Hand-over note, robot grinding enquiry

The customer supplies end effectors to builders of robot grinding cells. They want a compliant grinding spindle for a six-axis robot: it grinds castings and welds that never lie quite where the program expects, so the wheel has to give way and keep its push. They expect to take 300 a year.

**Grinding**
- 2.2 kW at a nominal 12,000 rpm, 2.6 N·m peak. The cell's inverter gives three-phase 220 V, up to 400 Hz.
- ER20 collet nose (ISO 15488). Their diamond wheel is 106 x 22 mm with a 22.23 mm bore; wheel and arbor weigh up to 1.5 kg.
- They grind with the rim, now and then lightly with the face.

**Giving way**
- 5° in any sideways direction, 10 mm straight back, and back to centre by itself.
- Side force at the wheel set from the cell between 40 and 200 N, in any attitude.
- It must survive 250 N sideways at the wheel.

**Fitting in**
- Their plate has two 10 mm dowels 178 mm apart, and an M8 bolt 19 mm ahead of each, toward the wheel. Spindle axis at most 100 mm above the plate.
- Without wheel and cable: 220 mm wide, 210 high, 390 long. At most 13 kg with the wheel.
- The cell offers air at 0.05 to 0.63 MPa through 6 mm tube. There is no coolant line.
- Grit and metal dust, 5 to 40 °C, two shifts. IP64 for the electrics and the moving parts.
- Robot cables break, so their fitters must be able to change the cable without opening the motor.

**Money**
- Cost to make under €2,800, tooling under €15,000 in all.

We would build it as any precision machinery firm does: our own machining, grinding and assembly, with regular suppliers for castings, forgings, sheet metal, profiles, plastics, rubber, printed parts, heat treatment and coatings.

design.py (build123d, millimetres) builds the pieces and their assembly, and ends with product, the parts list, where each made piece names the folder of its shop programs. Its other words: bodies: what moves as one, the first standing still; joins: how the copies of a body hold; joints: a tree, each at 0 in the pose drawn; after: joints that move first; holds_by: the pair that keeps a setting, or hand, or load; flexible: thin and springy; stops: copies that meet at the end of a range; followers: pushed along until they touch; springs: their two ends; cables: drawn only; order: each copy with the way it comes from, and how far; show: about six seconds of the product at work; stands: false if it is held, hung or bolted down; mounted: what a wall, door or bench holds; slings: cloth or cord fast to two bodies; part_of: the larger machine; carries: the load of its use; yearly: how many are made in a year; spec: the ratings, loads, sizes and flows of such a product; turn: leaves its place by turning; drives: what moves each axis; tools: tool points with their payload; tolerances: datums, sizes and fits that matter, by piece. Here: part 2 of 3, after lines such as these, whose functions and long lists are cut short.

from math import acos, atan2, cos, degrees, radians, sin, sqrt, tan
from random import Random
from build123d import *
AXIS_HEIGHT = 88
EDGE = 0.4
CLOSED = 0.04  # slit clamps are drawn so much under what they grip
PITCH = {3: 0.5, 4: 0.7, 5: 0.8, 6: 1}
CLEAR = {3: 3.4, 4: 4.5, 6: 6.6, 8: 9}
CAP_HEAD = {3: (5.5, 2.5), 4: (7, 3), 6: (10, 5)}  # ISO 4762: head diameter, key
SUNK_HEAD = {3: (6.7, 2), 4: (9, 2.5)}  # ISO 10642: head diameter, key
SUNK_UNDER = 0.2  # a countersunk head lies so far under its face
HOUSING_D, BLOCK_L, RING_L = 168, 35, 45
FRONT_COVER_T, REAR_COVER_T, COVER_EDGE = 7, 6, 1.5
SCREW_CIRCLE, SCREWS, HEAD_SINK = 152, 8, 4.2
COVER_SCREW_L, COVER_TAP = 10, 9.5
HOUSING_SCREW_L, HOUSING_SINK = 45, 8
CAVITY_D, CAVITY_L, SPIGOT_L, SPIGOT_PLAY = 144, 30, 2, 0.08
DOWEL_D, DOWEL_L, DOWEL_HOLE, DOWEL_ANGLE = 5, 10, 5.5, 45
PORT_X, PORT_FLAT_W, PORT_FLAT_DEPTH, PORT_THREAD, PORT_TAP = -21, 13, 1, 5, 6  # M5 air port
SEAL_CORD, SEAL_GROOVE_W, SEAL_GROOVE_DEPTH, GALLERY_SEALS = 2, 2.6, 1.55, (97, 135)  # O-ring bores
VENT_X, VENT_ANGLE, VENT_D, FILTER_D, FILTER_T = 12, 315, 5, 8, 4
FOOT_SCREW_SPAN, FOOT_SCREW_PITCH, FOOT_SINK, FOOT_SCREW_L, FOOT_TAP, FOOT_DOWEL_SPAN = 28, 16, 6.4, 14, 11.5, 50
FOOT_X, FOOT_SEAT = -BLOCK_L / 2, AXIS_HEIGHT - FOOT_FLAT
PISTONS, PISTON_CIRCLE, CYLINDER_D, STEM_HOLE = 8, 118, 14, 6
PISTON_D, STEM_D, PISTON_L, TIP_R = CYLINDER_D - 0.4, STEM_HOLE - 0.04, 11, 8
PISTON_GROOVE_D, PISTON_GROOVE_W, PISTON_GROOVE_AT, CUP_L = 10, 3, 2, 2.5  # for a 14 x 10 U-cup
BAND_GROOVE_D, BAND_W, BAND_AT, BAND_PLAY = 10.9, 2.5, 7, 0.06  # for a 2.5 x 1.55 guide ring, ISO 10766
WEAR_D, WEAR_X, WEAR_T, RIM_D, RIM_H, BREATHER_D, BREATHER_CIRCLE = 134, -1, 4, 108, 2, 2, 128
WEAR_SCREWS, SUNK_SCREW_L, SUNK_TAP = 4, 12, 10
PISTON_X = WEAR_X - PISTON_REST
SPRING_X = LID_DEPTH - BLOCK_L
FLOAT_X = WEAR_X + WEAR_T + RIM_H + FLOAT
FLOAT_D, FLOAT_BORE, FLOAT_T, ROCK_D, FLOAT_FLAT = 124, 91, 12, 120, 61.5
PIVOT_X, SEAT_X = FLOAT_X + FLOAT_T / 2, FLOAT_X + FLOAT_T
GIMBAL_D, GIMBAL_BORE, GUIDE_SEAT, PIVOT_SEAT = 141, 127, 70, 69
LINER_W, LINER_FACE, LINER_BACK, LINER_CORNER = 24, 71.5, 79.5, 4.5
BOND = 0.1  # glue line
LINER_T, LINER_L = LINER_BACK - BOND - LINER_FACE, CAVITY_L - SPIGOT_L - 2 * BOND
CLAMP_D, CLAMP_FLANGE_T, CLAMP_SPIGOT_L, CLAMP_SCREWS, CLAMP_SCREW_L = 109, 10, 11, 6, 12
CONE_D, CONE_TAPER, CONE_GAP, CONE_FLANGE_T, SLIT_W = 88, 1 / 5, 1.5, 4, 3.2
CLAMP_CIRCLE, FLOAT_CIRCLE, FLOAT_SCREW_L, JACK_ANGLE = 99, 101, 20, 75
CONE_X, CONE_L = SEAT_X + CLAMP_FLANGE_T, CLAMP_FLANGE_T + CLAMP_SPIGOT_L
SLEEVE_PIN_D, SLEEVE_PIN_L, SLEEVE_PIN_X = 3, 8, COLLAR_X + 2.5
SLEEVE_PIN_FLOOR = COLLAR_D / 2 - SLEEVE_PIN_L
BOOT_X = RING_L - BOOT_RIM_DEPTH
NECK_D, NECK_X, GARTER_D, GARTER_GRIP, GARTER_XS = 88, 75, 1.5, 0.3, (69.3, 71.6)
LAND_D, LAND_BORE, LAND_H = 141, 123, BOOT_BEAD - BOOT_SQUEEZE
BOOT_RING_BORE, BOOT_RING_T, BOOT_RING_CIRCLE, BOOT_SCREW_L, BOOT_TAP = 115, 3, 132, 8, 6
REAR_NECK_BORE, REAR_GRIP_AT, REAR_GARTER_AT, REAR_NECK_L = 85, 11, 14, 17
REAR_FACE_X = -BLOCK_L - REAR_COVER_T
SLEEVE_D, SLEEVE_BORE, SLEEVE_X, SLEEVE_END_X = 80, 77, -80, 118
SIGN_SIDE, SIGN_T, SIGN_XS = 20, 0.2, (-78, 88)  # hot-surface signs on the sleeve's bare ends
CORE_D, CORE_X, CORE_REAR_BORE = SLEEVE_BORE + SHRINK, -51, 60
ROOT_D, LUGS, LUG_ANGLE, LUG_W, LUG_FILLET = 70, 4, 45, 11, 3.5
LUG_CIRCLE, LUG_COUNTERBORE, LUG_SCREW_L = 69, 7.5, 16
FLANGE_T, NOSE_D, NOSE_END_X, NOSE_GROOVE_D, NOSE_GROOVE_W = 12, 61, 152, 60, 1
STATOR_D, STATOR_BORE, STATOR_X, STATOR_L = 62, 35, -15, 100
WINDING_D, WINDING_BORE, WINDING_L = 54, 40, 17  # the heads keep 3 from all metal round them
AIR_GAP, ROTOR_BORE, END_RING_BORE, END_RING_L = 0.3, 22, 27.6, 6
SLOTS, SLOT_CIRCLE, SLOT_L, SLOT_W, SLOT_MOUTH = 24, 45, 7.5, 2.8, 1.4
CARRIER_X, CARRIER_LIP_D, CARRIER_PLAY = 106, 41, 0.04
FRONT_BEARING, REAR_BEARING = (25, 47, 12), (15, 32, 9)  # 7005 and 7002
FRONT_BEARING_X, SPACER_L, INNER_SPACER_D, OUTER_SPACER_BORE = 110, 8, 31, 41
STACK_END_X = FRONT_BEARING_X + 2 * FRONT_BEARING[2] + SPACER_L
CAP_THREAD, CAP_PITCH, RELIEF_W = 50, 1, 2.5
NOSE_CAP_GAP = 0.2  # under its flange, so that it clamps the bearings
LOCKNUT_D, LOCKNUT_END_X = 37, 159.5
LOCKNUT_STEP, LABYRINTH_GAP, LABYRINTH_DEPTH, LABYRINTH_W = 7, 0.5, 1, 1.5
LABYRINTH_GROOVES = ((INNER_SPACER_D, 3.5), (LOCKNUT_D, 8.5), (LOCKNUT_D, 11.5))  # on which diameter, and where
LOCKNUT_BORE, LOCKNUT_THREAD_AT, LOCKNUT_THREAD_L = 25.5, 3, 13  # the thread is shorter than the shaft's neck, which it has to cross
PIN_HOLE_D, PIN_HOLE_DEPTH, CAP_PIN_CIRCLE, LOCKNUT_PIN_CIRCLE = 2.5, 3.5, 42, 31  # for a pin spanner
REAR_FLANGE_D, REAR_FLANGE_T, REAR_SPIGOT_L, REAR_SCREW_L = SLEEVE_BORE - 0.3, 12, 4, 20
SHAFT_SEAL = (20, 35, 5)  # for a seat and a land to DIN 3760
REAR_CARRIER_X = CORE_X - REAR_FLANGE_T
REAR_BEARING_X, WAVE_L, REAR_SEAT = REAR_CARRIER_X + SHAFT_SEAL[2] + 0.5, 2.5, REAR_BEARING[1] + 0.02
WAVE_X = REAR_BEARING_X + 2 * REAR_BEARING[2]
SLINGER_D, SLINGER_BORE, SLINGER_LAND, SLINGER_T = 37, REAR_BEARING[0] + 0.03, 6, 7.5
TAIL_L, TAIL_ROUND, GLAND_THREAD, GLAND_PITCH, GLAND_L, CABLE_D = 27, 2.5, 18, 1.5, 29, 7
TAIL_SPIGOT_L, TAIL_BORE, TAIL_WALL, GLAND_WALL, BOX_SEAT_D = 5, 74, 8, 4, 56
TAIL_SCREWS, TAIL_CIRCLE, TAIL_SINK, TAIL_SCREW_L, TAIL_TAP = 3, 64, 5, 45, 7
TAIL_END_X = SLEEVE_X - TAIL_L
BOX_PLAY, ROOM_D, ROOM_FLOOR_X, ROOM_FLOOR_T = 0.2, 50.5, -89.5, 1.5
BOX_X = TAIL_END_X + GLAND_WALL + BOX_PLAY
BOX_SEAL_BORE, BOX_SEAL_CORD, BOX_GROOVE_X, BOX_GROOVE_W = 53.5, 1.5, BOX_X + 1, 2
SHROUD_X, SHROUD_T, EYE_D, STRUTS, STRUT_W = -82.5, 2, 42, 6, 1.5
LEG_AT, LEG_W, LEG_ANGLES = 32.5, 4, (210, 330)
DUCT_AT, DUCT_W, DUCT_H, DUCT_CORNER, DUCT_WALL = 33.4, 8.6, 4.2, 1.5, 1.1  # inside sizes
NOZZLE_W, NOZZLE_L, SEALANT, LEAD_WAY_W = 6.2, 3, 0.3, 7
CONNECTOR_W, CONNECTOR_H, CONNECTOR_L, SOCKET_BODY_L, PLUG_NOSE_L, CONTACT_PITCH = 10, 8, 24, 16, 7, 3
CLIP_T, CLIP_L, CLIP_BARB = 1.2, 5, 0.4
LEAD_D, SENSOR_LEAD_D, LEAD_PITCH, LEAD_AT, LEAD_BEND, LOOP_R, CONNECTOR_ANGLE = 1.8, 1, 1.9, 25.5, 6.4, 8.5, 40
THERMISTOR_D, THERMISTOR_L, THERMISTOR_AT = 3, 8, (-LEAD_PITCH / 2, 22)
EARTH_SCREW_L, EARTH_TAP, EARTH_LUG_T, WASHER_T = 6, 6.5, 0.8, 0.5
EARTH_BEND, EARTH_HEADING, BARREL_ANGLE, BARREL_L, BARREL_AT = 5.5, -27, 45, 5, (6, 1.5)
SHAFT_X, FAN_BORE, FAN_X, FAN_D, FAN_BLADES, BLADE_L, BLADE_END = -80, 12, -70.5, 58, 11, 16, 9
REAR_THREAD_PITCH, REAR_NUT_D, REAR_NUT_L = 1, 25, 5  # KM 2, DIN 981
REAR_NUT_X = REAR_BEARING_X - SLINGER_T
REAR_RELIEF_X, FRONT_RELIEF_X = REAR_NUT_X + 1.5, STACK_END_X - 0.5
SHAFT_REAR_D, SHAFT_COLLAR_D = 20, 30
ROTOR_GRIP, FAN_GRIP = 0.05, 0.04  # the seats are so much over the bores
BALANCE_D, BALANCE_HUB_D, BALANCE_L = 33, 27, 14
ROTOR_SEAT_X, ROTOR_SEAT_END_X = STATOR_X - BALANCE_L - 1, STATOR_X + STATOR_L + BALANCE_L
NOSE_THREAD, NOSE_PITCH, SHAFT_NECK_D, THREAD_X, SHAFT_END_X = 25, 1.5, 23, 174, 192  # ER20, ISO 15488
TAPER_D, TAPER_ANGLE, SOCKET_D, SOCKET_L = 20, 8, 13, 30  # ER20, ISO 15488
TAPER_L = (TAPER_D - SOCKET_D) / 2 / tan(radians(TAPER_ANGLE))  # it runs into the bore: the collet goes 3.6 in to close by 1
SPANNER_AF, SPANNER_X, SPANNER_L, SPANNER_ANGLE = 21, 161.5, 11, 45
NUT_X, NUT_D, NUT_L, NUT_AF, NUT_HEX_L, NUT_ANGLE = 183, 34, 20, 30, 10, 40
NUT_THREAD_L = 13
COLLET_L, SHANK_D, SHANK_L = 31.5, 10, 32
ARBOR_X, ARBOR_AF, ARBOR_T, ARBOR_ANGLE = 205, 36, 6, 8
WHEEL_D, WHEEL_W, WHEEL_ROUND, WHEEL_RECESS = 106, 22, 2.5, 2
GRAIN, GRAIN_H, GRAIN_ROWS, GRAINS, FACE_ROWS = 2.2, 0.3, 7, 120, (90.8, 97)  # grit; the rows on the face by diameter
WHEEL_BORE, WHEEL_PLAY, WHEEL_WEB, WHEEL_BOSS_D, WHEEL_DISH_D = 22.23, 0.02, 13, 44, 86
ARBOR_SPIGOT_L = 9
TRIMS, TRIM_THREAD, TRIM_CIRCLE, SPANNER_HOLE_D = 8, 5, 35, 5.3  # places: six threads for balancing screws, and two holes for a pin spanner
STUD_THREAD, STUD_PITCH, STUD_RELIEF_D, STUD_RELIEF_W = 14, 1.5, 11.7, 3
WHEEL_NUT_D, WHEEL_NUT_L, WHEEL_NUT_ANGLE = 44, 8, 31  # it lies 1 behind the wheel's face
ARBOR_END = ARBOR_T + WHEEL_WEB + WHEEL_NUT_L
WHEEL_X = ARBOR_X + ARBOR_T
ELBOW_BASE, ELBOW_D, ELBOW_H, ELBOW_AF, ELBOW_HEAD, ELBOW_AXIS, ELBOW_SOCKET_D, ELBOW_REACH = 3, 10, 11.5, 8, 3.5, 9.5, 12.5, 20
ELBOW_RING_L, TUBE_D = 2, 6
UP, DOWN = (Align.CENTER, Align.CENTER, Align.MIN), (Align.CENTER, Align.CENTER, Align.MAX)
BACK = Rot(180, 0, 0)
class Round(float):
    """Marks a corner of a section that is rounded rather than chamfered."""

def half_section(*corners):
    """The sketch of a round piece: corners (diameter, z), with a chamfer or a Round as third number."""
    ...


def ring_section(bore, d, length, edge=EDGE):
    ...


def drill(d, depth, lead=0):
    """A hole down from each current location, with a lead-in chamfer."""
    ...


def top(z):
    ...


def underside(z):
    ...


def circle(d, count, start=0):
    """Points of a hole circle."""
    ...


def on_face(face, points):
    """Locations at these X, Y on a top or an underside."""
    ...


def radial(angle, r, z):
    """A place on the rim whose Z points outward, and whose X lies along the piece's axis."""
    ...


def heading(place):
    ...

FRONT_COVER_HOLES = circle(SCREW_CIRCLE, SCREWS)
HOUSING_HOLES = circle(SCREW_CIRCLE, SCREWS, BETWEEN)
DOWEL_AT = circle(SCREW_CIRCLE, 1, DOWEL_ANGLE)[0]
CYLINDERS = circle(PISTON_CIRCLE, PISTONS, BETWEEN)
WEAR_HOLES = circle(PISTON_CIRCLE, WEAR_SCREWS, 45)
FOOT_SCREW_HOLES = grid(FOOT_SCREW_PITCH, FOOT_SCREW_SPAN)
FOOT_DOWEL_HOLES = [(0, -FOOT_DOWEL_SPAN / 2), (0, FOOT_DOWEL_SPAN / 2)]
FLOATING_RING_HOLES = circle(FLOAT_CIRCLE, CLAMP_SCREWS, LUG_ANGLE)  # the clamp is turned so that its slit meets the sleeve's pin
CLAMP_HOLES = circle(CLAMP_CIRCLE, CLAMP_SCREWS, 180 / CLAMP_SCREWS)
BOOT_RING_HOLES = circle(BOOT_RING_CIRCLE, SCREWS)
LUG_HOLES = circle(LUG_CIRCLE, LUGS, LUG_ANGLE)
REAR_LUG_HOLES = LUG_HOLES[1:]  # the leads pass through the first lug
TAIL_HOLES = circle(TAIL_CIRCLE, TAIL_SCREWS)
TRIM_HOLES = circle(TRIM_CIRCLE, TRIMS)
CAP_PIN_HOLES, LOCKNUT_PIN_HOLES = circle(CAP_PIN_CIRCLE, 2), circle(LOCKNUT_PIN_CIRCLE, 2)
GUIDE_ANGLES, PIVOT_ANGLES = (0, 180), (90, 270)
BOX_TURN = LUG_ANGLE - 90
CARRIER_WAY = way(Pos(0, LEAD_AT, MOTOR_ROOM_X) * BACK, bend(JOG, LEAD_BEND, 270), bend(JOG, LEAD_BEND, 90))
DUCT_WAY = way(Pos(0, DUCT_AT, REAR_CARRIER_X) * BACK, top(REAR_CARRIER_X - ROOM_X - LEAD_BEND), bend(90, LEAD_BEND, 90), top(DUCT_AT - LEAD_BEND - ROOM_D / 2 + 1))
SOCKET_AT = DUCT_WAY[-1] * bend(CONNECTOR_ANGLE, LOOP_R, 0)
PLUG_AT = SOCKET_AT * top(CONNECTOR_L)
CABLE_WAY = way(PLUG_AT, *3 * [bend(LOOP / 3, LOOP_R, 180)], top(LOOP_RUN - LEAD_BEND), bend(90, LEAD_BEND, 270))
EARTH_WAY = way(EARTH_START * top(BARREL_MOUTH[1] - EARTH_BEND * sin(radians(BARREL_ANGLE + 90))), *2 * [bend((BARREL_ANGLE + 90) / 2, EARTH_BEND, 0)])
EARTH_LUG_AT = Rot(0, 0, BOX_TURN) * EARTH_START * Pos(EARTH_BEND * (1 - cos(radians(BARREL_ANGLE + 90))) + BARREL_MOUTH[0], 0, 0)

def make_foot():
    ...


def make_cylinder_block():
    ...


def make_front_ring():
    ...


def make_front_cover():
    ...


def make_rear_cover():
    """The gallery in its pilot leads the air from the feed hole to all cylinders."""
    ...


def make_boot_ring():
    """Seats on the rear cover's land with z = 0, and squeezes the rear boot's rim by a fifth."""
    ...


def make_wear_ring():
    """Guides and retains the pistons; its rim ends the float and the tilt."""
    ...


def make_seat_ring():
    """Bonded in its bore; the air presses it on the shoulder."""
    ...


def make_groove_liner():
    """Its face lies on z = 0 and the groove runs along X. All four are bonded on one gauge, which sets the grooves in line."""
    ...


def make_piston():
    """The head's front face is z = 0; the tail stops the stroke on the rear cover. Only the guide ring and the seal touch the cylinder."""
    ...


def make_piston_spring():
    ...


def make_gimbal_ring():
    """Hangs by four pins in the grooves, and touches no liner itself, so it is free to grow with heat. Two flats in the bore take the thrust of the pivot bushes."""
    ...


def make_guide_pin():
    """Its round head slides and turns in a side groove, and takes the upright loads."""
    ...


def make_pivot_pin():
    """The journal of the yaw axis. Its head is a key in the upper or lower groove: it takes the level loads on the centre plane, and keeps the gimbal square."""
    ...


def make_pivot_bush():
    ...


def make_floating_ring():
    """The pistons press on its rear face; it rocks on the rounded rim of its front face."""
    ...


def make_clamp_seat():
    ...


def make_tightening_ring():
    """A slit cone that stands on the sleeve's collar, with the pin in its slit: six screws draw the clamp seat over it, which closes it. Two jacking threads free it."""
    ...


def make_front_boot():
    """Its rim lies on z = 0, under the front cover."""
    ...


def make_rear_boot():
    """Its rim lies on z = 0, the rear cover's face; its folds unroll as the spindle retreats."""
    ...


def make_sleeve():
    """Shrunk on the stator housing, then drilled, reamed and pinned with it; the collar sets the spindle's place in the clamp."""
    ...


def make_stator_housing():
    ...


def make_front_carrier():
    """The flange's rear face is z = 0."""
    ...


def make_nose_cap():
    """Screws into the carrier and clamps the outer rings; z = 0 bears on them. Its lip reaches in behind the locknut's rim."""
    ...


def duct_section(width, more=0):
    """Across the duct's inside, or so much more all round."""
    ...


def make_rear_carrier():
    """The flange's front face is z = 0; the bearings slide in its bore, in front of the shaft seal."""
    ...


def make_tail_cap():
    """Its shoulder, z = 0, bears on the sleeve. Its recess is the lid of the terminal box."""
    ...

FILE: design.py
def make_terminal_box():
    """A closed room for the plug, a closed duct that takes the leads past the fan, and the shroud between the fan's intake and its discharge. Its z is the station."""
    d, wall, shroud = BOX_SEAT_D - 2 * BOX_PLAY, ROOM_FLOOR_X + ROOM_FLOOR_T, SHROUD_X + SHROUD_T
    side, high, points = CONNECTOR_W / 2, CONNECTOR_H / 2, [place.position for place in DUCT_WAY]
    with BuildLine() as duct:
        Line(*points[:2])
        TangentArc(*points[1:3], tangent=heading(DUCT_WAY[1]))
        Line(*points[2:])
    with BuildSketch() as clips:
        Polygon((side, high + 1), (side, -high), (side - CLIP_BARB, -high), (side + CLIP_BARB, -high - 1.3), (side + CLIP_T, -high - 1.3), (side + CLIP_T, high + 1), align=None)
        mirror(about=Plane.YZ)
    with BuildPart() as box:
        revolve(half_section(
            (0, BOX_X), (d, BOX_X, 0.3), (d, BOX_GROOVE_X), (BOX_SEAL_BORE, BOX_GROOVE_X), (BOX_SEAL_BORE, BOX_GROOVE_X + BOX_GROOVE_W), (d, BOX_GROOVE_X + BOX_GROOVE_W),
            (d, wall, Round(2)), (0, wall)), Axis.Z)
        with PolarLocations((EYE_D + ROOM_D) / 4 + 1, STRUTS), Locations(top(wall - 0.5)):
            Box((ROOM_D - EYE_D) / 2, STRUT_W, SHROUD_X - wall + 1, align=UP)
        revolve(half_section((EYE_D, SHROUD_X, Round(1)), (TAIL_BORE - 2 * BOX_PLAY, SHROUD_X, 0.5), (TAIL_BORE - 2 * BOX_PLAY, shroud), (EYE_D, shroud)), Axis.Z)
        with on_face(top(shroud), circle(TAIL_CIRCLE, TAIL_SCREWS, -BOX_TURN)):
            drill(CLEAR[3] + BOX_PLAY, SHROUD_T)
        with Locations(*[Rot(0, 0, angle) * Pos(LEG_AT, 0, shroud) for angle in LEG_ANGLES]):
            Box(LEG_W, LEG_W, REAR_CARRIER_X - shroud, align=UP)
        # The duct stands on the rear carrier, and its nozzle enters the lug
        sweep(DUCT_WAY[0] * duct_section(DUCT_W, DUCT_WALL), duct.line)
        sweep(DUCT_WAY[0] * duct_section(DUCT_W), duct.line, mode=Mode.SUBTRACT)
        extrude(DUCT_WAY[0] * duct_section(DUCT_W), DUCT_WALL)
        extrude(DUCT_WAY[0] * duct_section(NOZZLE_W, DUCT_WALL), -NOZZLE_L)
        extrude(DUCT_WAY[0] * duct_section(NOZZLE_W), NOZZLE_L, both=True, mode=Mode.SUBTRACT)
        with Locations(underside(BOX_X)):
            drill(ROOM_D, ROOM_FLOOR_X - BOX_X)
        extrude(SOCKET_AT * top(1) * clips.sketch, CLIP_L, dir=heading(SOCKET_AT))
    return box.part


def make_outer_spacer():
    with BuildPart() as spacer:
        revolve(ring_section(OUTER_SPACER_BORE, FRONT_BEARING[1] - 0.1, SPACER_L, 0.3), Axis.Z)
    return spacer.part


def make_inner_spacer():
    with BuildPart() as spacer:
        revolve(ring_section(FRONT_BEARING[0] + 0.05, INNER_SPACER_D, SPACER_L, 0.3), Axis.Z)
    return spacer.part


# ---- Shaft and tool


def taper_d(x):
    """The collet's cone at the station x."""
    return TAPER_D - 2 * (SHAFT_END_X - x) * tan(radians(TAPER_ANGLE))


def make_shaft():
    """Its z is the station. The locknut's thread and the collet nut's are one helix."""
    rear, front, fan, rotor = REAR_BEARING[0], FRONT_BEARING[0], FAN_BORE + FAN_GRIP, ROTOR_BORE + ROTOR_GRIP
    rear_relief, front_relief, collar = REAR_RELIEF_X, FRONT_RELIEF_X, ROTOR_SEAT_END_X
    throat, floor = SHAFT_END_X - TAPER_L, SHAFT_END_X - SOCKET_L
    with BuildPart() as shaft:
        revolve(half_section(
            (0, SHAFT_X), (fan, SHAFT_X, 0.6), (fan, FAN_X), (rear, FAN_X, 0.7), (rear, rear_relief - 2), (rear - 1.6, rear_relief - 2), (rear - 1.6, rear_relief),
            (rear, rear_relief), (rear, WAVE_X), (SHAFT_REAR_D, WAVE_X, 0.3), (SHAFT_REAR_D, ROTOR_SEAT_X), (rotor, ROTOR_SEAT_X, 0.6), (rotor, collar),
            (BALANCE_HUB_D, collar, 0.3), (BALANCE_HUB_D, CARRIER_X - 2), (SHAFT_COLLAR_D, CARRIER_X - 2, 0.5), (SHAFT_COLLAR_D, FRONT_BEARING_X, 0.3), (front, FRONT_BEARING_X),
            (front, front_relief), (front - 2.2, front_relief), (front - 2.2, front_relief + 3), (NOSE_THREAD, front_relief + 3), (NOSE_THREAD, LOCKNUT_END_X - 1),
            (SHAFT_NECK_D, LOCKNUT_END_X - 1), (SHAFT_NECK_D, THREAD_X), (NOSE_THREAD, THREAD_X), (NOSE_THREAD, SHAFT_END_X, 1),
            (TAPER_D, SHAFT_END_X), (SOCKET_D, throat), (SOCKET_D, floor), (0, floor)), Axis.Z)
        with Locations(*[radial(angle, SPANNER_AF / 2, SPANNER_X + SPANNER_L / 2) for angle in (0, 180)]):
            Box(SPANNER_L, NOSE_THREAD, NOSE_THREAD, align=UP, mode=Mode.SUBTRACT)
    return shaft.part


def make_balance_ring():
    """Its hub bears on the rotor's stack with z = 0. Its rim is drilled as the balancing machine finds; the holes are left out"""
    disc = END_RING_L + 1
    with BuildPart() as ring:
        revolve(half_section(
            (ROTOR_BORE, 0, 0.6), (BALANCE_HUB_D, 0, 0.3), (BALANCE_HUB_D, disc), (BALANCE_D, disc, 0.3), (BALANCE_D, BALANCE_L, 0.3), (ROTOR_BORE, BALANCE_L, 0.6)), Axis.Z)
    return ring.part


def make_rear_slinger():
    """The shaft seal runs on its land; its disc throws the cooling air's dust off the lip."""
    bore, land = SLINGER_BORE, SHAFT_SEAL[0]
    with BuildPart() as slinger:
        revolve(half_section((bore, 0, 0.3), (land, 0, 0.6), (land, -SLINGER_LAND), (SLINGER_D, -SLINGER_LAND, 0.3), (SLINGER_D, -SLINGER_T, 0.3), (bore, -SLINGER_T, 0.3)), Axis.Z)
    return slinger.part


def make_front_locknut():
    """Clamps the inner rings; with the nose cap, its two grooved steps make a labyrinth, which is packed with grease."""
    length, free, start, end = LOCKNUT_END_X - STACK_END_X, LOCKNUT_BORE, LOCKNUT_THREAD_AT, LOCKNUT_THREAD_AT + LOCKNUT_THREAD_L
    with BuildPart() as nut:
        revolve(half_section(
            (free, 0, 0.3), (INNER_SPACER_D, 0, 0.3), (INNER_SPACER_D, LOCKNUT_STEP), (LOCKNUT_D, LOCKNUT_STEP, 0.3), (LOCKNUT_D, length, 0.5),
            (free, length, 0.3), (free, end), (NOSE_THREAD, end), (NOSE_THREAD, start), (free, start)), Axis.Z)
        for d, z in LABYRINTH_GROOVES:
            floor = d - 2 * LABYRINTH_DEPTH
            revolve(half_section((floor, z), (d, z), (d, z + LABYRINTH_W), (floor, z + LABYRINTH_W)), Axis.Z, mode=Mode.SUBTRACT)
        with on_face(top(length), LOCKNUT_PIN_HOLES):
            drill(PIN_HOLE_D, PIN_HOLE_DEPTH)
    return nut.part


def outside_hexagon(af):
    with BuildSketch() as sketch:
        Circle(af)
        RegularPolygon(af / 2, 6, major_radius=False, mode=Mode.SUBTRACT)
    return sketch.sketch


def make_arbor():
    """The flange's rear face is z = 0; the spigot takes the standard 22.23 wheel bore."""
    spigot, shoulder, flange = WHEEL_BORE - WHEEL_PLAY, ARBOR_T + ARBOR_SPIGOT_L, ARBOR_AF + 5
    with BuildPart() as arbor:
        revolve(half_section(
            (0, -SHANK_L), (SHANK_D, -SHANK_L, 0.6), (SHANK_D, 0, Round(1)), (flange, 0, 0.3), (flange, ARBOR_T, 0.3), (spigot, ARBOR_T), (spigot, shoulder, 0.6),
            (STUD_RELIEF_D, shoulder), (STUD_RELIEF_D, shoulder + STUD_RELIEF_W), (STUD_THREAD, shoulder + STUD_RELIEF_W), (STUD_THREAD, ARBOR_END, 1), (0, ARBOR_END)), Axis.Z)
        extrude(outside_hexagon(ARBOR_AF), ARBOR_T, mode=Mode.SUBTRACT)
    return arbor.part


def make_wheel_nut():
    """Bears on the wheel with z = 0, sunk in its dish. Set screws in its small threads trim each new wheel's balance; two plain holes take the spanner."""
    with BuildPart() as nut:
        revolve(half_section((STUD_THREAD, 0), (WHEEL_NUT_D, 0, EDGE), (WHEEL_NUT_D, WHEEL_NUT_L, 1), (STUD_THREAD, WHEEL_NUT_L)), Axis.Z)
        with on_face(top(WHEEL_NUT_L), TRIM_HOLES):
            drill(TRIM_THREAD, WHEEL_NUT_L)
        with on_face(top(WHEEL_NUT_L), TRIM_HOLES[::TRIMS // 2]):
            drill(SPANNER_HOLE_D, WHEEL_NUT_L)
    return nut.part


# ---- Bought parts


def hex_socket(key, z, depth):
    with BuildSketch(Plane.XY.offset(z)) as socket:
        RegularPolygon(key / 2, 6, major_radius=False)
    extrude(socket.sketch, -depth, mode=Mode.SUBTRACT)


def make_cap_screw(d, length):
    head, key = CAP_HEAD[d]
    with BuildPart() as screw:
        revolve(half_section((0, -length), (d, -length, 0.6 * PITCH[d]), (d, 0), (head, 0), (head, d, d / 10), (0, d)), Axis.Z)
        hex_socket(key, d, 0.55 * d)
    return screw.part


def make_sunk_screw(d, length):
    head, key = SUNK_HEAD[d]
    with BuildPart() as screw:
        revolve(half_section((0, -length), (d, -length, 0.6 * PITCH[d]), (d, (d - head) / 2), (head, 0), (0, 0)), Axis.Z)
        hex_socket(key, 0, 0.4 * d)
    return screw.part


def make_spring_washer():
    """DIN 137 M4, pressed flat."""
    with BuildPart() as washer:
        Cylinder(9 / 2, WASHER_T, align=UP)
        with Locations(top(WASHER_T)):
            drill(4.3, WASHER_T)
    return washer.part


def make_dowel(d, length):
    with BuildPart() as dowel:
        revolve(half_section((0, 0), (d, 0, d / 10), (d, length, d / 10), (0, length)), Axis.Z)
    return dowel.part


def make_piston_seal():
    """A U-cup with its heel on z = 0; the lips face the air, and are drawn free."""
    inner, outer, lip = PISTON_GROOVE_D, CYLINDER_D, 0.2 - CUP_L
    with BuildPart() as cup:
        revolve(half_section(
            (inner, 0), (PISTON_D, 0), (PISTON_D, -0.8), (outer + 0.3, lip), (outer - 0.7, -CUP_L), ((inner + outer) / 2, -1), (inner + 0.7, -CUP_L), (inner - 0.2, lip), (inner, -0.8)), Axis.Z)
    return cup.part


def make_guide_ring():
    with BuildPart() as ring:
        revolve(ring_section(BAND_GROOVE_D, CYLINDER_D - BAND_PLAY, BAND_W - 0.1, 0.1), Axis.Z)
        Box(CYLINDER_D, 0.8, BAND_W, align=(Align.MIN, Align.CENTER, Align.MIN), mode=Mode.SUBTRACT)
    return ring.part


def make_shaft_seal():
    """Its case seats with z = 0. The PTFE lip runs dry, and points toward the bearings, the way that the slinger goes in."""
    bore, d, width = SHAFT_SEAL
    with BuildPart() as seal:
        revolve(half_section(
            (d - 2.5, 0), (d + 0.2, 0, 0.5), (d + 0.2, -width), (bore + 3, -width), (bore + 3, 0.8 - width), (bore, 2.2 - width), (bore - 0.4, 3.7 - width),
            (bore + 0.8, 3.7 - width), (bore + 1.2, 2.5 - width), (bore + 3.4, 1.5 - width), (d - 2.5, 1.5 - width)), Axis.Z)
    return seal.part


def make_torus(bore, cord):
    """An O-ring or a garter spring."""
    with BuildPart() as ring:
        Torus((bore + cord) / 2, cord / 2)
    return ring.part


def make_vent_filter():
    with BuildPart() as disc:
        revolve(half_section((0, 0), (FILTER_D + 0.08, 0, 0.3), (FILTER_D + 0.08, FILTER_T, 0.3), (0, FILTER_T)), Axis.Z)
    return disc.part


def make_hot_sign():
    """A triangle of foil bent round the sleeve, with its base on z = 0; its print is left out."""
    with BuildPart() as sign:
        with BuildSketch(Plane.XZ) as outline:
            Polygon((-SIGN_SIDE / 2, 0), (SIGN_SIDE / 2, 0), (0, SIGN_SIDE * sin(radians(60))), align=None)
            fillet(outline.vertices(), 1)
        extrude(amount=SLEEVE_D, dir=(0, 1, 0))
        for bore, d in ((0, SLEEVE_D), (SLEEVE_D + 2 * SIGN_T, 3 * SLEEVE_D)):
            revolve(half_section((bore, -1), (d, -1), (d, SIGN_SIDE), (bore, SIGN_SIDE)), Axis.Z, mode=Mode.SUBTRACT)
    return sign.part


def make_elbow_bolt():
    """The hollow M5 bolt of the banjo elbow, with its sealing collar on z = 0."""
    head = ELBOW_BASE + ELBOW_H
    with BuildPart() as bolt:
        revolve(half_section(
            (0, -4), (PORT_THREAD, -4, 0.4), (PORT_THREAD, 0), (ELBOW_AF, 0), (ELBOW_AF, ELBOW_BASE), (TUBE_D, ELBOW_BASE), (TUBE_D, head),
            (ELBOW_AF + 1.2, head), (ELBOW_AF + 1.2, head + ELBOW_HEAD, 0.7), (0, head + ELBOW_HEAD)), Axis.Z)
        extrude(Pos(0, 0, head) * outside_hexagon(ELBOW_AF), ELBOW_HEAD, mode=Mode.SUBTRACT)
        with Locations(underside(-4)):
            drill(2.5, 4 + ELBOW_AXIS + 2)
        with Locations(radial(0, TUBE_D / 2, ELBOW_AXIS)):
            drill(2.4, TUBE_D / 2)
    return bolt.part


def make_elbow_body():
    """Its socket, with the release button, points along X."""
    button, end = ELBOW_REACH + ELBOW_RING_L, ELBOW_REACH + ELBOW_RING_L + 1.8
    with BuildPart() as body:
        revolve(half_section((0, ELBOW_BASE), (ELBOW_D, ELBOW_BASE, 0.5), (ELBOW_D, ELBOW_BASE + ELBOW_H, 0.5), (0, ELBOW_BASE + ELBOW_H)), Axis.Z)
        arm = radial(0, 0, ELBOW_AXIS)
        revolve(arm * half_section((0, 0), (8.6, 0), (8.6, 8), (ELBOW_SOCKET_D, 9, Round(1)), (ELBOW_SOCKET_D, ELBOW_REACH, 0.5), (8, ELBOW_REACH),
                                   (8, button), (12, button, 0.3), (12, end, 0.4), (0, end)), Axis((0, 0, ELBOW_AXIS), (1, 0, 0)))
        with Locations(top(ELBOW_BASE + ELBOW_H)):
            drill(TUBE_D, ELBOW_H)
        with Locations(radial(0, end, ELBOW_AXIS)):
            drill(TUBE_D, end - 8)
            drill(3, end)
    return body.part


def make_elbow_ring():
    with BuildPart() as ring:
        revolve(half_section((8, 0), (11, 0), (11, ELBOW_RING_L, 0.5), (8, ELBOW_RING_L)), Axis.Z)
    return ring.part


def stator_slots():
    with BuildSketch() as slots:
        with PolarLocations(SLOT_CIRCLE / 2, SLOTS):
            Rectangle(SLOT_L, SLOT_W)
    return slots.sketch


def make_stator():
    """A stack of insulated laminations; its slots open to the bore."""
    with BuildPart() as stack:
        revolve(ring_section(STATOR_BORE, STATOR_D, STATOR_L, 0.3), Axis.Z)
        extrude(stator_slots(), STATOR_L, mode=Mode.SUBTRACT)
        with PolarLocations(STATOR_BORE / 2, SLOTS):
            Box(SLOT_L, SLOT_MOUTH, STATOR_L, align=UP, mode=Mode.SUBTRACT)
    return stack.part


def make_winding():
    """The coil sides in the stator's slots, and a head at each end."""
    with BuildPart() as winding:
        extrude(stator_slots(), STATOR_L)
        for foot, end in ((0, -WINDING_L), (STATOR_L, STATOR_L + WINDING_L)):
            revolve(half_section((WINDING_BORE, foot), (WINDING_D, foot), (WINDING_D, end, Round(2)), (WINDING_BORE, end, Round(2))), Axis.Z)
        with on_face(underside(-WINDING_L), [THERMISTOR_AT]):
            drill(THERMISTOR_D + BOND, THERMISTOR_L)
    return winding.part


def make_thermistor():
    with BuildPart() as bead:
        revolve(half_section((0, 0), (THERMISTOR_D, 0), (THERMISTOR_D, THERMISTOR_L, Round(1)), (0, THERMISTOR_L)), Axis.Z)
    return bead.part


def make_rotor():
    """A laminated stack with the cast end rings of its cage."""
    d, ring = STATOR_BORE - 2 * AIR_GAP, END_RING_L
    with BuildPart() as rotor:
        revolve(half_section(
            (ROTOR_BORE, 0, 0.5), (END_RING_BORE, 0), (END_RING_BORE, -ring), (d - 1, -ring, 0.5), (d - 1, 0), (d, 0), (d, STATOR_L), (d - 1, STATOR_L),
            (d - 1, STATOR_L + ring, 0.5), (END_RING_BORE, STATOR_L + ring), (END_RING_BORE, STATOR_L), (ROTOR_BORE, STATOR_L, 0.5)), Axis.Z)
    return rotor.part


def make_inner_ring(bore, d, width):
    """The inner ring of a spindle bearing, with the envelope of its balls."""
    with BuildPart() as ring:
        revolve(ring_section(bore, bore + 0.32 * (d - bore), width, 0.5), Axis.Z)
        with Locations(top(width / 2)):
            Torus((bore + d) / 4, 0.14 * (d - bore))
    return ring.part


def make_outer_ring(bore, d, width):
    """The outer ring, with its raceway and its two seals."""
    land, lip = d - 0.32 * (d - bore), bore + 0.32 * (d - bore) + 0.3
    with BuildPart() as ring:
        revolve(half_section(
            (land, 0), (d, 0, 0.5), (d, width, 0.5), (land, width), (land, width - 0.6), (lip, width - 0.6), (lip, width - 1.4), (land, width - 1.4),
            (land, 1.4), (lip, 1.4), (lip, 0.6), (land, 0.6)), Axis.Z)
        with Locations(top(width / 2)):
            Torus((bore + d) / 4, 0.14 * (d - bore) + 0.04, mode=Mode.SUBTRACT)
    return ring.part


def make_wave_spring():
    with BuildPart() as spring:
        revolve(ring_section(26.6, REAR_BEARING[1] - 0.6, WAVE_L, 0.3), Axis.Z)
    return spring.part


def make_rear_locknut():
    with BuildPart() as nut:
        revolve(half_section((REAR_BEARING[0], 0), (21, 0), (REAR_NUT_D, -1.2), (REAR_NUT_D, -REAR_NUT_L, 0.5), (REAR_BEARING[0], -REAR_NUT_L)), Axis.Z)
        with PolarLocations(REAR_NUT_D / 2, 4):
            Box(4, 4, REAR_NUT_L, align=DOWN, mode=Mode.SUBTRACT)
    return nut.part


def make_fan():
    """A radial impeller; its hub bears on the shaft's shoulder at z = 0."""
    length = FAN_X - SHAFT_X
    with BuildPart() as fan:
        revolve(half_section((FAN_BORE, 0, 0.5), (FAN_D, 0), (FAN_D, -1.5), (18, -1.5), (18, -length, 1), (FAN_BORE, -length)), Axis.Z)
        with PolarLocations((FAN_D - BLADE_L) / 2 - 0.1, FAN_BLADES):
            Box(BLADE_L, 1.5, BLADE_END, align=DOWN)
    return fan.part


def make_gland():
    """Its thread points to -z; the ribbed dome nut grips the cable."""
    with BuildPart() as gland:
        revolve(half_section(
            (CABLE_D + 0.2, -8), (GLAND_THREAD, -8, 0.8), (GLAND_THREAD, 0), (25, 0), (25, 5, 0.8), (GLAND_THREAD, 5), (GLAND_THREAD, 9), (21, 9, 0.6),
            (21, GLAND_L, Round(6)), (CABLE_D + 0.2, GLAND_L)), Axis.Z)
        extrude(outside_hexagon(22), 5, mode=Mode.SUBTRACT)
        with PolarLocations(10.4, 12), Locations((0, 0, 10)):
            Box(1.2, 2, 12, align=UP)
    return gland.part


def plug_nose(play=0):
    """Across the plug's nose; one cut corner is its key."""
    with BuildSketch() as nose:
        Rectangle(CONNECTOR_W - 1.6 + 2 * play, CONNECTOR_H - 2 + 2 * play)
        chamfer(nose.vertices().sort_by(Axis.X).sort_by(Axis.Y)[0], 1.5)
    return nose.sketch


def make_motor_socket():
    """The winding's leads enter at z = 0."""
    with BuildPart() as socket:
        Box(CONNECTOR_W, CONNECTOR_H, SOCKET_BODY_L, align=UP)
        extrude(top(SOCKET_BODY_L) * plug_nose(0.05), -PLUG_NOSE_L, mode=Mode.SUBTRACT)
        with Locations((0, -CONNECTOR_H / 2, SOCKET_BODY_L)):  # catch
            Box(2, 2, 2, align=DOWN)
    return socket.part


def make_cable_plug():
    """The cable's cores enter at z = 0; its latch hooks behind the socket's catch."""
    body, face = CONNECTOR_L - SOCKET_BODY_L, -CONNECTOR_H / 2
    with BuildPart() as plug:
        Box(CONNECTOR_W, CONNECTOR_H, body, align=DOWN)
        extrude(top(-body) * plug_nose(), -PLUG_NOSE_L)
        with BuildSketch(Plane.YZ):
            Polygon((face, -4), (face, -6), (face - 1.1, -6), (face - 1.1, -body - 2), (face - 0.4, -body - 2), (face - 1.1, -body - 3.5), (face - 2, -body - 3.5),
                    (face - 2, -1), (face - 1.1, -1), (face - 1.1, -4), align=None)
        extrude(amount=1.5, both=True)
    return plug.part


def make_earth_lug():
    """An angled ring terminal: the eye at the origin, the crimp barrel rising toward -x."""
    barrel = Pos(-BARREL_AT[0], 0, BARREL_AT[1]) * Rot(0, BARREL_ANGLE - 90, 0)
    with BuildPart() as lug:
        with BuildSketch():
            SlotCenterPoint((-BARREL_AT[0] / 2, 0), (0, 0), 4)
            Circle(4)
            Circle(2.15, mode=Mode.SUBTRACT)
        extrude(amount=EARTH_LUG_T)
        with Locations(barrel):
            Cylinder(1.7, BARREL_L, align=UP)
        with Locations(barrel * top(BARREL_L)):
            drill(LEAD_D, BARREL_L - 1.5)
    return lug.part


def make_collet():
    """ER20, drawn closed on the shank; its front face is z = 0."""
    face, bore = NUT_X + NUT_L, SHANK_D - CLOSED
    with BuildPart() as collet:
        revolve(half_section(
            (bore, -COLLET_L), (taper_d(face - COLLET_L), -COLLET_L, 0.5), (taper_d(face - 7.5), -7.5), (17.5, -7.5), (17.5, -4.8), (20, -4.8), (20, -4), (15.4, 0), (bore, 0, 0.3)), Axis.Z)
        for start, z in ((0, 0), (30, -5)):
            with PolarLocations(SHANK_D / 2 + 4, 6, start), Locations((0, 0, z)):
                Box(10, 0.5, COLLET_L - 5, align=DOWN, mode=Mode.SUBTRACT)
    return collet.part


def make_collet_nut():
    with BuildPart() as nut:
        revolve(half_section(
            (NOSE_THREAD, 0), (NUT_D, 0, 0.6), (NUT_D, NUT_L - 1.5), (NUT_AF - 1, NUT_L), (15.4, NUT_L), (20, NUT_L - 4), (22, NUT_L - 4), (22, NUT_THREAD_L), (NOSE_THREAD, NUT_THREAD_L)), Axis.Z)
        with BuildSketch(Plane.XZ) as flat:  # one spanner flat, with its run-out
            with Locations((NUT_AF / 2, NUT_L - NUT_HEX_L)):
                RectangleRounded(NUT_AF, NUT_AF, 3, align=(Align.MIN, Align.MIN))
        cutter = extrude(flat.sketch, NUT_AF / 2, both=True, mode=Mode.PRIVATE)
        with PolarLocations(0, 6, 30):
            add(cutter, mode=Mode.SUBTRACT)
    return nut.part


def make_wheel():
    """A dished steel body with one layer of diamond grains brazed on its rim and front face."""
    row, stray = (WHEEL_W - 2 * WHEEL_ROUND) / GRAIN_ROWS, Random(1).uniform
    with BuildPart() as grain:
        with BuildSketch(Plane.XY.offset(-0.05)) as foot:
            RegularPolygon(GRAIN / 2, 4)
        loft([foot.sketch.face(), Vertex(0, 0, GRAIN_H)], ruled=True)
    with BuildPart() as wheel:
        revolve(half_section(
            (WHEEL_BORE, 0, 0.6), (WHEEL_BOSS_D, 0), (WHEEL_BOSS_D + 4, WHEEL_RECESS), (WHEEL_DISH_D, WHEEL_RECESS), (WHEEL_DISH_D, 0),
            (WHEEL_D, 0, Round(WHEEL_ROUND)), (WHEEL_D, WHEEL_W, Round(WHEEL_ROUND)), (WHEEL_DISH_D, WHEEL_W, 1),
            (WHEEL_DISH_D, WHEEL_WEB, Round(3)), (WHEEL_BORE, WHEEL_WEB, 0.6)), Axis.Z)
        with Locations(*[radial(360 * (k + stray(0, 1)) / GRAINS, WHEEL_D / 2, WHEEL_ROUND + row * (j + stray(0.2, 0.8))) * Rot(0, 0, stray(0, 90))
                         for j in range(GRAIN_ROWS) for k in range(GRAINS)]):
            add(grain.part)
        with Locations(*[Rot(0, 0, 360 * k / GRAINS) * Pos(d / 2, 0, WHEEL_W) * Rot(0, 0, stray(0, 90)) for d in FACE_ROWS for k in range(GRAINS)]):
            add(grain.part)
    return wheel.part


# ---- Assembly


def station(x, point=(0, 0), angle=0):
    """Puts a piece's origin at the station x with its Z toward the wheel."""
    return Plane(origin=(x, 0, AXIS_HEIGHT), x_dir=(0, 1, 0), z_dir=(1, 0, 0)).location * Pos(*point) * Rot(0, 0, angle)


def spot(x, point=(0, 0)):
    """The same place as a point of the product."""
    return [round(v, 2) for v in (x, point[0], AXIS_HEIGHT + point[1])]


BOX_PLACE = station(0, angle=BOX_TURN)
PORT_R = HOUSING_D / 2 - PORT_FLAT_DEPTH
FRONT_BEARING_XS = (FRONT_BEARING_X, STACK_END_X - FRONT_BEARING[2])
REAR_BEARING_XS = (WAVE_X - REAR_BEARING[2], REAR_BEARING_X)

if __name__ == "__main__":
    piston, spring, piston_seal, guide_ring = make_piston(), make_piston_spring(), make_piston_seal(), make_guide_ring()
    liner, guide_pin, pivot_pin, bush, dowel = make_groove_liner(), make_guide_pin(), make_pivot_pin(), make_pivot_bush(), make_dowel(DOWEL_D, DOWEL_L)
    cover_screw, housing_screw, foot_screw = make_cap_screw(4, COVER_SCREW_L), make_cap_screw(4, HOUSING_SCREW_L), make_cap_screw(6, FOOT_SCREW_L)
    clamp_screw, lug_screw, rear_screw = make_cap_screw(4, CLAMP_SCREW_L), make_cap_screw(4, LUG_SCREW_L), make_cap_screw(4, REAR_SCREW_L)
    tail_screw, wear_screw, float_screw = make_cap_screw(3, TAIL_SCREW_L), make_sunk_screw(4, SUNK_SCREW_L), make_sunk_screw(4, FLOAT_SCREW_L)
    front_inner, front_outer = make_inner_ring(*FRONT_BEARING), make_outer_ring(*FRONT_BEARING)
    rear_inner, rear_outer = make_inner_ring(*REAR_BEARING), make_outer_ring(*REAR_BEARING)
    garter, boot_screw, hot_sign = make_torus(NECK_D - GARTER_D, GARTER_D), make_sunk_screw(3, BOOT_SCREW_L), make_hot_sign()
    elbow, earth, balance_ring = station(0) * radial(90, PORT_R, PORT_X), station(0) * EARTH_LUG_AT, make_balance_ring()
    assembly = Compound(children=[
        Pos(FOOT_X, 0, 0) * make_foot(),  # Foot-1
        station(0) * make_cylinder_block(),  # Cylinder block-1
        station(0) * make_front_ring(),  # Front ring-1
        station(RING_L) * make_front_cover(),  # Front cover-1
        station(-BLOCK_L) * make_rear_cover(),  # Rear cover-1
        station(WEAR_X) * make_wear_ring(),  # Wear ring-1
        station(SEAT_X) * make_seat_ring(),  # Seat ring-1
        *[station(0) * radial(a, LINER_FACE, CAVITY_L - BOND - LINER_L / 2) * BACK * liner for a in GUIDE_ANGLES + PIVOT_ANGLES],  # Groove liner
        *[station(PISTON_X, p) * piston for p in CYLINDERS],  # Piston
        *[station(PISTON_X - PISTON_GROOVE_AT, p) * piston_seal for p in CYLINDERS],  # Piston seal
        *[station(PISTON_X - BAND_AT - BAND_W, p) * guide_ring for p in CYLINDERS],  # Piston guide ring
        *[station(SPRING_X, p) * spring for p in CYLINDERS],  # Piston spring
        station(SPRING_X + SEAL_GROOVE_DEPTH / 2) * make_torus(GALLERY_SEALS[0], SEAL_CORD),  # Inner gallery seal-1
        station(SPRING_X + SEAL_GROOVE_DEPTH / 2) * make_torus(GALLERY_SEALS[1], SEAL_CORD),  # Outer gallery seal-1
        *[Pos(FOOT_X + x, y, FOOT_SINK) * BACK * foot_screw for x, y in FOOT_SCREW_HOLES],  # Foot screw
        *[Pos(FOOT_X + x, y, FOOT_SEAT - DOWEL_L / 2) * dowel for x, y in FOOT_DOWEL_HOLES],  # Dowel
        station(-DOWEL_L / 2, DOWEL_AT) * dowel,  # Dowel-3
        *[station(WEAR_X + WEAR_T - SUNK_UNDER, p) * wear_screw for p in WEAR_HOLES],  # Wear ring screw
        *[station(RING_L - HOUSING_SINK, p) * housing_screw for p in HOUSING_HOLES],  # Housing screw
        *[station(RING_L + FRONT_COVER_T - HEAD_SINK, p) * cover_screw for p in FRONT_COVER_HOLES],  # Cover screw
        *[station(REAR_FACE_X + HEAD_SINK, p) * BACK * cover_screw for p in HOUSING_HOLES],  # Cover screw
        station(0) * radial(VENT_ANGLE, HOUSING_D / 2 - FILTER_T - 0.5, VENT_X) * make_vent_filter(),  # Vent filter-1
        elbow * make_elbow_bolt(),  # Elbow bolt-1
        elbow * make_elbow_body(),  # Elbow body-1
        elbow * radial(0, ELBOW_REACH, ELBOW_AXIS) * make_elbow_ring(),  # Elbow ring-1
        station(BOOT_X) * make_front_boot(),  # Front boot-1
        station(REAR_FACE_X) * make_rear_boot(),  # Rear boot-1
        station(REAR_FACE_X - LAND_H) * make_boot_ring(),  # Boot ring-1
        *[station(REAR_FACE_X - LAND_H - BOOT_RING_T + SUNK_UNDER, p) * BACK * boot_screw for p in BOOT_RING_HOLES],  # Boot ring screw
        *[station(x) * garter for x in (*GARTER_XS, REAR_FACE_X - REAR_GARTER_AT)],  # Neck garter
        station(PIVOT_X) * make_gimbal_ring(),  # Gimbal ring-1
        *[station(PIVOT_X) * radial(a, GUIDE_SEAT, 0) * guide_pin for a in GUIDE_ANGLES],  # Guide pin
        *[station(PIVOT_X) * radial(a, PIVOT_SEAT, 0) * pivot_pin for a in PIVOT_ANGLES],  # Pivot pin
        *[station(PIVOT_X) * radial(a, FLOAT_FLAT, 0) * bush for a in PIVOT_ANGLES],  # Pivot bush
        station(FLOAT_X) * make_floating_ring(),  # Floating ring-1
        station(CONE_X, angle=LUG_ANGLE) * make_clamp_seat(),  # Clamp seat-1
        station(CONE_X, angle=LUG_ANGLE) * make_tightening_ring(),  # Tightening ring-1
        *[station(FLOAT_X + SUNK_UNDER, p) * BACK * float_screw for p in FLOATING_RING_HOLES],  # Floating ring screw
        *[station(CONE_X + CONE_GAP + CONE_FLANGE_T, angle=LUG_ANGLE) * Pos(*p) * clamp_screw for p in CLAMP_HOLES],  # Clamp screw
        station(SLEEVE_X) * make_sleeve(),  # Sleeve-1
        *[station(x) * hot_sign for x in SIGN_XS],  # Hot sign
        station(0) * radial(LUG_ANGLE, SLEEVE_PIN_FLOOR, SLEEVE_PIN_X) * make_dowel(SLEEVE_PIN_D, SLEEVE_PIN_L),  # Sleeve pin-1
        station(CORE_X) * make_stator_housing(),  # Stator housing-1
        BOX_PLACE * top(STATOR_X) * make_stator(),  # Stator-1
        BOX_PLACE * top(STATOR_X) * make_winding(),  # Winding-1
        BOX_PLACE * Pos(*THERMISTOR_AT, STATOR_X - WINDING_L) * make_thermistor(),  # Thermistor-1
        station(SLEEVE_END_X) * make_front_carrier(),  # Front carrier-1
        *[station(SLEEVE_END_X + FLANGE_T - HEAD_SINK, p) * lug_screw for p in LUG_HOLES],  # Front carrier screw
        *[station(x) * front_outer for x in FRONT_BEARING_XS],  # Front bearing outer
        station(FRONT_BEARING_X + FRONT_BEARING[2]) * make_outer_spacer(),  # Outer spacer-1
        station(STACK_END_X) * make_nose_cap(),  # Nose cap-1
        station(CORE_X) * make_rear_carrier(),  # Rear carrier-1
        *[station(REAR_CARRIER_X, p) * BACK * rear_screw for p in REAR_LUG_HOLES],  # Rear carrier screw
        station(WAVE_X) * make_wave_spring(),  # Wave spring-1
        *[station(x) * rear_outer for x in REAR_BEARING_XS],  # Rear bearing outer
        station(REAR_CARRIER_X + SHAFT_SEAL[2]) * make_shaft_seal(),  # Shaft seal-1
        earth * make_earth_lug(),  # Earth lug-1
        earth * top(EARTH_LUG_T) * make_spring_washer(),  # Earth washer-1
        earth * top(EARTH_LUG_T + WASHER_T) * make_cap_screw(4, EARTH_SCREW_L),  # Earth screw-1
        BOX_PLACE * make_terminal_box(),  # Terminal box-1
        station(BOX_GROOVE_X + BOX_GROOVE_W / 2) * make_torus(BOX_SEAL_BORE, BOX_SEAL_CORD),  # Box seal-1
        BOX_PLACE * SOCKET_AT * make_motor_socket(),  # Motor socket-1
        BOX_PLACE * PLUG_AT * make_cable_plug(),  # Cable plug-1
        station(SLEEVE_X) * make_tail_cap(),  # Tail cap-1
        *[station(TAIL_END_X + TAIL_SINK, p) * BACK * tail_screw for p in TAIL_HOLES],  # Tail cap screw
        station(TAIL_END_X) * BACK * make_gland(),  # Cable gland-1
        station(0, angle=SPANNER_ANGLE) * make_shaft(),  # Shaft-1
        station(STATOR_X) * make_rotor(),  # Rotor-1
        *[place * balance_ring for place in (station(STATOR_X + STATOR_L), station(STATOR_X) * BACK)],  # Balance ring
        *[station(x) * front_inner for x in FRONT_BEARING_XS],  # Front bearing inner
        station(FRONT_BEARING_X + FRONT_BEARING[2]) * make_inner_spacer(),  # Inner spacer-1
        station(STACK_END_X) * make_front_locknut(),  # Front locknut-1
        *[station(x) * rear_inner for x in REAR_BEARING_XS],  # Rear bearing inner
        station(REAR_BEARING_X) * make_rear_slinger(),  # Rear slinger-1
        station(REAR_NUT_X) * make_rear_locknut(),  # Rear locknut-1
        station(FAN_X) * make_fan(),  # Fan-1
        station(NUT_X + NUT_L) * make_collet(),  # Collet-1
        station(NUT_X, angle=NUT_ANGLE) * make_collet_nut(),  # Collet nut-1
        station(ARBOR_X, angle=ARBOR_ANGLE) * make_arbor(),  # Arbor-1
        station(WHEEL_X) * make_wheel(),  # Diamond wheel-1
        station(WHEEL_X + WHEEL_WEB, angle=WHEEL_NUT_ANGLE) * make_wheel_nut(),  # Wheel nut-1
    ])


def copies(name, last, first=1):
    return [f"{name}-{k}" for k in range(first, last + 1)]


def made(name, material, finish, **more):
    return {name: {"folder": name.lower().replace(" ", "_"), "material": material, "finish": finish, **more}}


def screw(name, size):
    return {name: {"bought": size, "finish": "blackened steel"}}


def thread(male, d, pitch, start, end, at=(0, 0)):
    return {"male": male, "d": d, "pitch": pitch, "from": [*at, start], "to": [*at, end]}


def put(names, way=None, travel=0, **more):
    step = {"put": [names] if isinstance(names, str) else names, **more}
    return {**step, "from": way, "travel": travel} if way else step


FRONT, REAR, ABOVE, BELOW, NEAR, FAR = [1, 0, 0], [-1, 0, 0], [0, 0, 1], [0, 0, -1], [0, -1, 0], [0, 1, 0]
ALUMINIUM, BLUE, EARTH_WIRE = "aluminium 6061-T6", "#0c62c8 anodised", "green and yellow rubber"
ELBOW = "push-in banjo elbow M5 for 6 mm tube"
MOTOR = "frameless induction motor 62 x 100, 2.2 kW 220 V 8.5 A 400 Hz, 4 poles, class F"
CONNECTOR = "keyed, latching wire-to-wire connector, 2 x 3 crimp contacts at 3 mm, 600 V 13 A"
BEARING_7005 = "angular contact ball bearing 7005C 2RZ P4, 25 x 47 x 12"
BEARING_7002 = "angular contact ball bearing 7002C 2RZ P4, 15 x 32 x 9"
PIVOT = spot(PIVOT_X)
WHEEL_CENTRE = spot(WHEEL_X + WHEEL_W / 2)
PISTON_NUMBERS = range(1, PISTONS + 1)
GLAND_END_X = TAIL_END_X - GLAND_L
# Finish, diameter, and column and row in the bundle: U, V, W, the thermistor's pair, and earth
CORES = [("black rubber", LEAD_D, -1, -0.5), ("blue rubber", LEAD_D, 0, -0.5), ("white rubber", LEAD_D, 1, -0.5),
         ("black rubber", SENSOR_LEAD_D, -1, 0.5), ("black rubber", SENSOR_LEAD_D, 0, 0.5), (EARTH_WIRE, LEAD_D, 1, 0.5)]
SHEATH_END, SHEATH_WAY = [-106, 0, 4], [-0.4, -0.9, 0]


def core(finish, d, places):
    """A lead inside the spindle, through these places."""
    return {"d": d, "finish": finish, "through": [
        ["spindle", [round(v, 2) for v in (BOX_PLACE * place).position], [round(v, 3) for v in heading(BOX_PLACE * place)]] for place in places]}


def motor_lead(finish, d, column, row):
    """From the winding, the thermistor or the earth lug through the rear carrier and the duct to the socket."""
    head = Pos(column * LEAD_PITCH, THERMISTOR_AT[1] if row > 0 else WINDING_D / 2 - 2, STATOR_X - WINDING_L) * BACK
    start = [place * BACK for place in EARTH_WAY[::-1]] if finish == EARTH_WIRE else [head]
    close = [place * Pos(column * LEAD_PITCH, row * LEAD_PITCH) for place in (*CARRIER_WAY, DUCT_WAY[0])]
    spread = [place * Pos(column * CONTACT_PITCH, row * LEAD_PITCH) for place in DUCT_WAY[1:]]
    return core(finish, d, [*start, *close, *spread, SOCKET_AT * Pos(column * CONTACT_PITCH, row * CONTACT_PITCH)])


def cable_core(finish, d, column, row):
    """From the plug in a slack loop to the gland, where the cable's sheath begins."""
    pitches = [LEAD_PITCH + (CONTACT_PITCH - LEAD_PITCH) * max(1 - k / 3, 0) for k in range(len(CABLE_WAY))]
    return core(finish, d, [place * Pos(column * pitch, row * pitch) for place, pitch in zip(CABLE_WAY, pitches)])


def loose_end(finish, d, k):
    """A core at the inverter's end of the cable, and its stripped tip."""
    y, out = -23.5 + 2 * k, [-1, -0.4, 0]
    tip = [-158, y - 7, 1.5]
    return [{"d": d, "finish": finish, "through": [["housing", SHEATH_END, SHEATH_WAY], ["housing", [-128, y, 2], REAR], ["housing", tip, out]]},
            {"d": round(0.7 * d, 1), "finish": "tin", "through": [["housing", tip, out], ["housing", [tip[0] - 10, tip[1] - 4, tip[2]], out]]}]


product = {
    "name": "Floating grinding spindle 2.2 kW",
    "yearly": 300,
    "part_of": "grinding robot",
    "stands": False,
    "mounted": ["Foot-1"],
    "pieces": {
        **made("Foot", ALUMINIUM, BLUE),
        **made("Cylinder block", ALUMINIUM, BLUE),
        **made("Front ring", ALUMINIUM, BLUE),
        **made("Front cover", ALUMINIUM, BLUE),
        **made("Rear cover", ALUMINIUM, BLUE),
        **made("Boot ring", ALUMINIUM, BLUE),
        **made("Wear ring", "phosphor bronze", "bronze"),
        **made("Seat ring", "bearing steel 100Cr6", "steel"),
        **made("Groove liner", "tool steel O1", "steel"),
        **made("Piston", "stainless steel 420", "stainless steel"),
        **made("Piston spring", "spring steel", "steel"),
        **made("Gimbal ring", "alloy steel 42CrMo4", "blackened steel"),
        **made("Guide pin", "bearing steel 100Cr6", "steel"),
        **made("Pivot pin", "bearing steel 100Cr6", "steel"),
        **made("Pivot bush", "phosphor bronze", "bronze"),
        **made("Floating ring", "case-hardening steel 16MnCr5", "steel"),
        **made("Clamp seat", "aluminium 7075-T6", "aluminium"),
        **made("Tightening ring", "alloy steel 42CrMo4", "blackened steel"),
        **made("Front boot", "rubber HNBR", "black rubber"),  # both boots 40 Shore A
        **made("Rear boot", "rubber HNBR", "black rubber"),
        **made("Sleeve", "stainless steel 304", "stainless steel"),
        **made("Stator housing", "aluminium 6063-T6", "aluminium"),
        **made("Front carrier", "stainless steel 420", "stainless steel", threads=[thread(False, CAP_THREAD, CAP_PITCH, STACK_END_X + RELIEF_W - SLEEVE_END_X, NOSE_END_X - SLEEVE_END_X)]),
        **made("Nose cap", "stainless steel 303", "stainless steel", threads=[thread(True, CAP_THREAD, CAP_PITCH, RELIEF_W, NOSE_END_X + NOSE_CAP_GAP - STACK_END_X - 2)]),
        **made("Rear carrier", "steel C45", "blackened steel"),
        **made("Tail cap", ALUMINIUM, "#26262a anodised"),
        **made("Outer spacer", "steel C45", "steel"),
        **made("Inner spacer", "steel C45", "steel"),
        **made("Shaft", "alloy steel 42CrMo4", "steel", threads=[thread(True, NOSE_THREAD, NOSE_PITCH, STACK_END_X + 2.5, LOCKNUT_END_X - 1)]),
        **made("Front locknut", "stainless steel 303", "stainless steel", threads=[thread(False, NOSE_THREAD, NOSE_PITCH, LOCKNUT_THREAD_AT, LOCKNUT_THREAD_AT + LOCKNUT_THREAD_L)]),
        **made("Rear slinger", "stainless steel 420", "stainless steel"),
        **made("Arbor", "alloy steel 42CrMo4", "zinc steel", threads=[thread(True, STUD_THREAD, STUD_PITCH, ARBOR_T + ARBOR_SPIGOT_L + STUD_RELIEF_W, ARBOR_END)]),
        **made("Wheel nut", "steel C45", "blackened steel", threads=[thread(False, STUD_THREAD, STUD_PITCH, 0, WHEEL_NUT_L)]),
        **made("Balance ring", "steel C45", "steel"),
        **made("Terminal box", "PA12", "black plastic"),
        **screw("Foot screw", f"ISO4762 M6x{FOOT_SCREW_L}"),
        **screw("Wear ring screw", f"ISO10642 M4x{SUNK_SCREW_L}"),
        **screw("Housing screw", f"ISO4762 M4x{HOUSING_SCREW_L}"),
        **screw("Cover screw", f"ISO4762 M4x{COVER_SCREW_L}"),
        **screw("Boot ring screw", f"ISO10642 M3x{BOOT_SCREW_L}"),
        **screw("Floating ring screw", f"ISO10642 M4x{FLOAT_SCREW_L}"),
        **screw("Clamp screw", f"ISO4762 M4x{CLAMP_SCREW_L}"),
        **screw("Front carrier screw", f"ISO4762 M4x{LUG_SCREW_L}"),
        **screw("Rear carrier screw", f"ISO4762 M4x{REAR_SCREW_L}"),
        **screw("Earth screw", f"ISO4762 M4x{EARTH_SCREW_L}"),
        **screw("Tail cap screw", f"ISO4762 M3x{TAIL_SCREW_L}"),
        "Earth washer": {"bought": "DIN137 M4"},
        "Dowel": {"bought": f"ISO2338 {DOWEL_D}x{DOWEL_L}"},
        "Sleeve pin": {"bought": f"ISO2338 {SLEEVE_PIN_D}x{SLEEVE_PIN_L}"},
        "Piston seal": {"bought": "low-friction pneumatic U-cup lip seal 14 x 10 x 2.5", "material": "rubber NBR", "finish": "black rubber", "grams": 0.15},
        "Piston guide ring": {"bought": "split piston guide ring for a 14 mm bore, 2.5 x 1.55, ISO 10766", "material": "PTFE", "finish": "white plastic", "grams": 0.3, "flexible": True},
        "Box seal": {"bought": f"ORING {BOX_SEAL_BORE}x{BOX_SEAL_CORD}", "material": "rubber NBR"},
        "Shaft seal": {"bought": "dry-running radial shaft seal 20 x 35 x 5, low-load PTFE lip in an FKM-clad case, 30 m/s", "material": "rubber FKM", "finish": "brown rubber", "grams": 5},
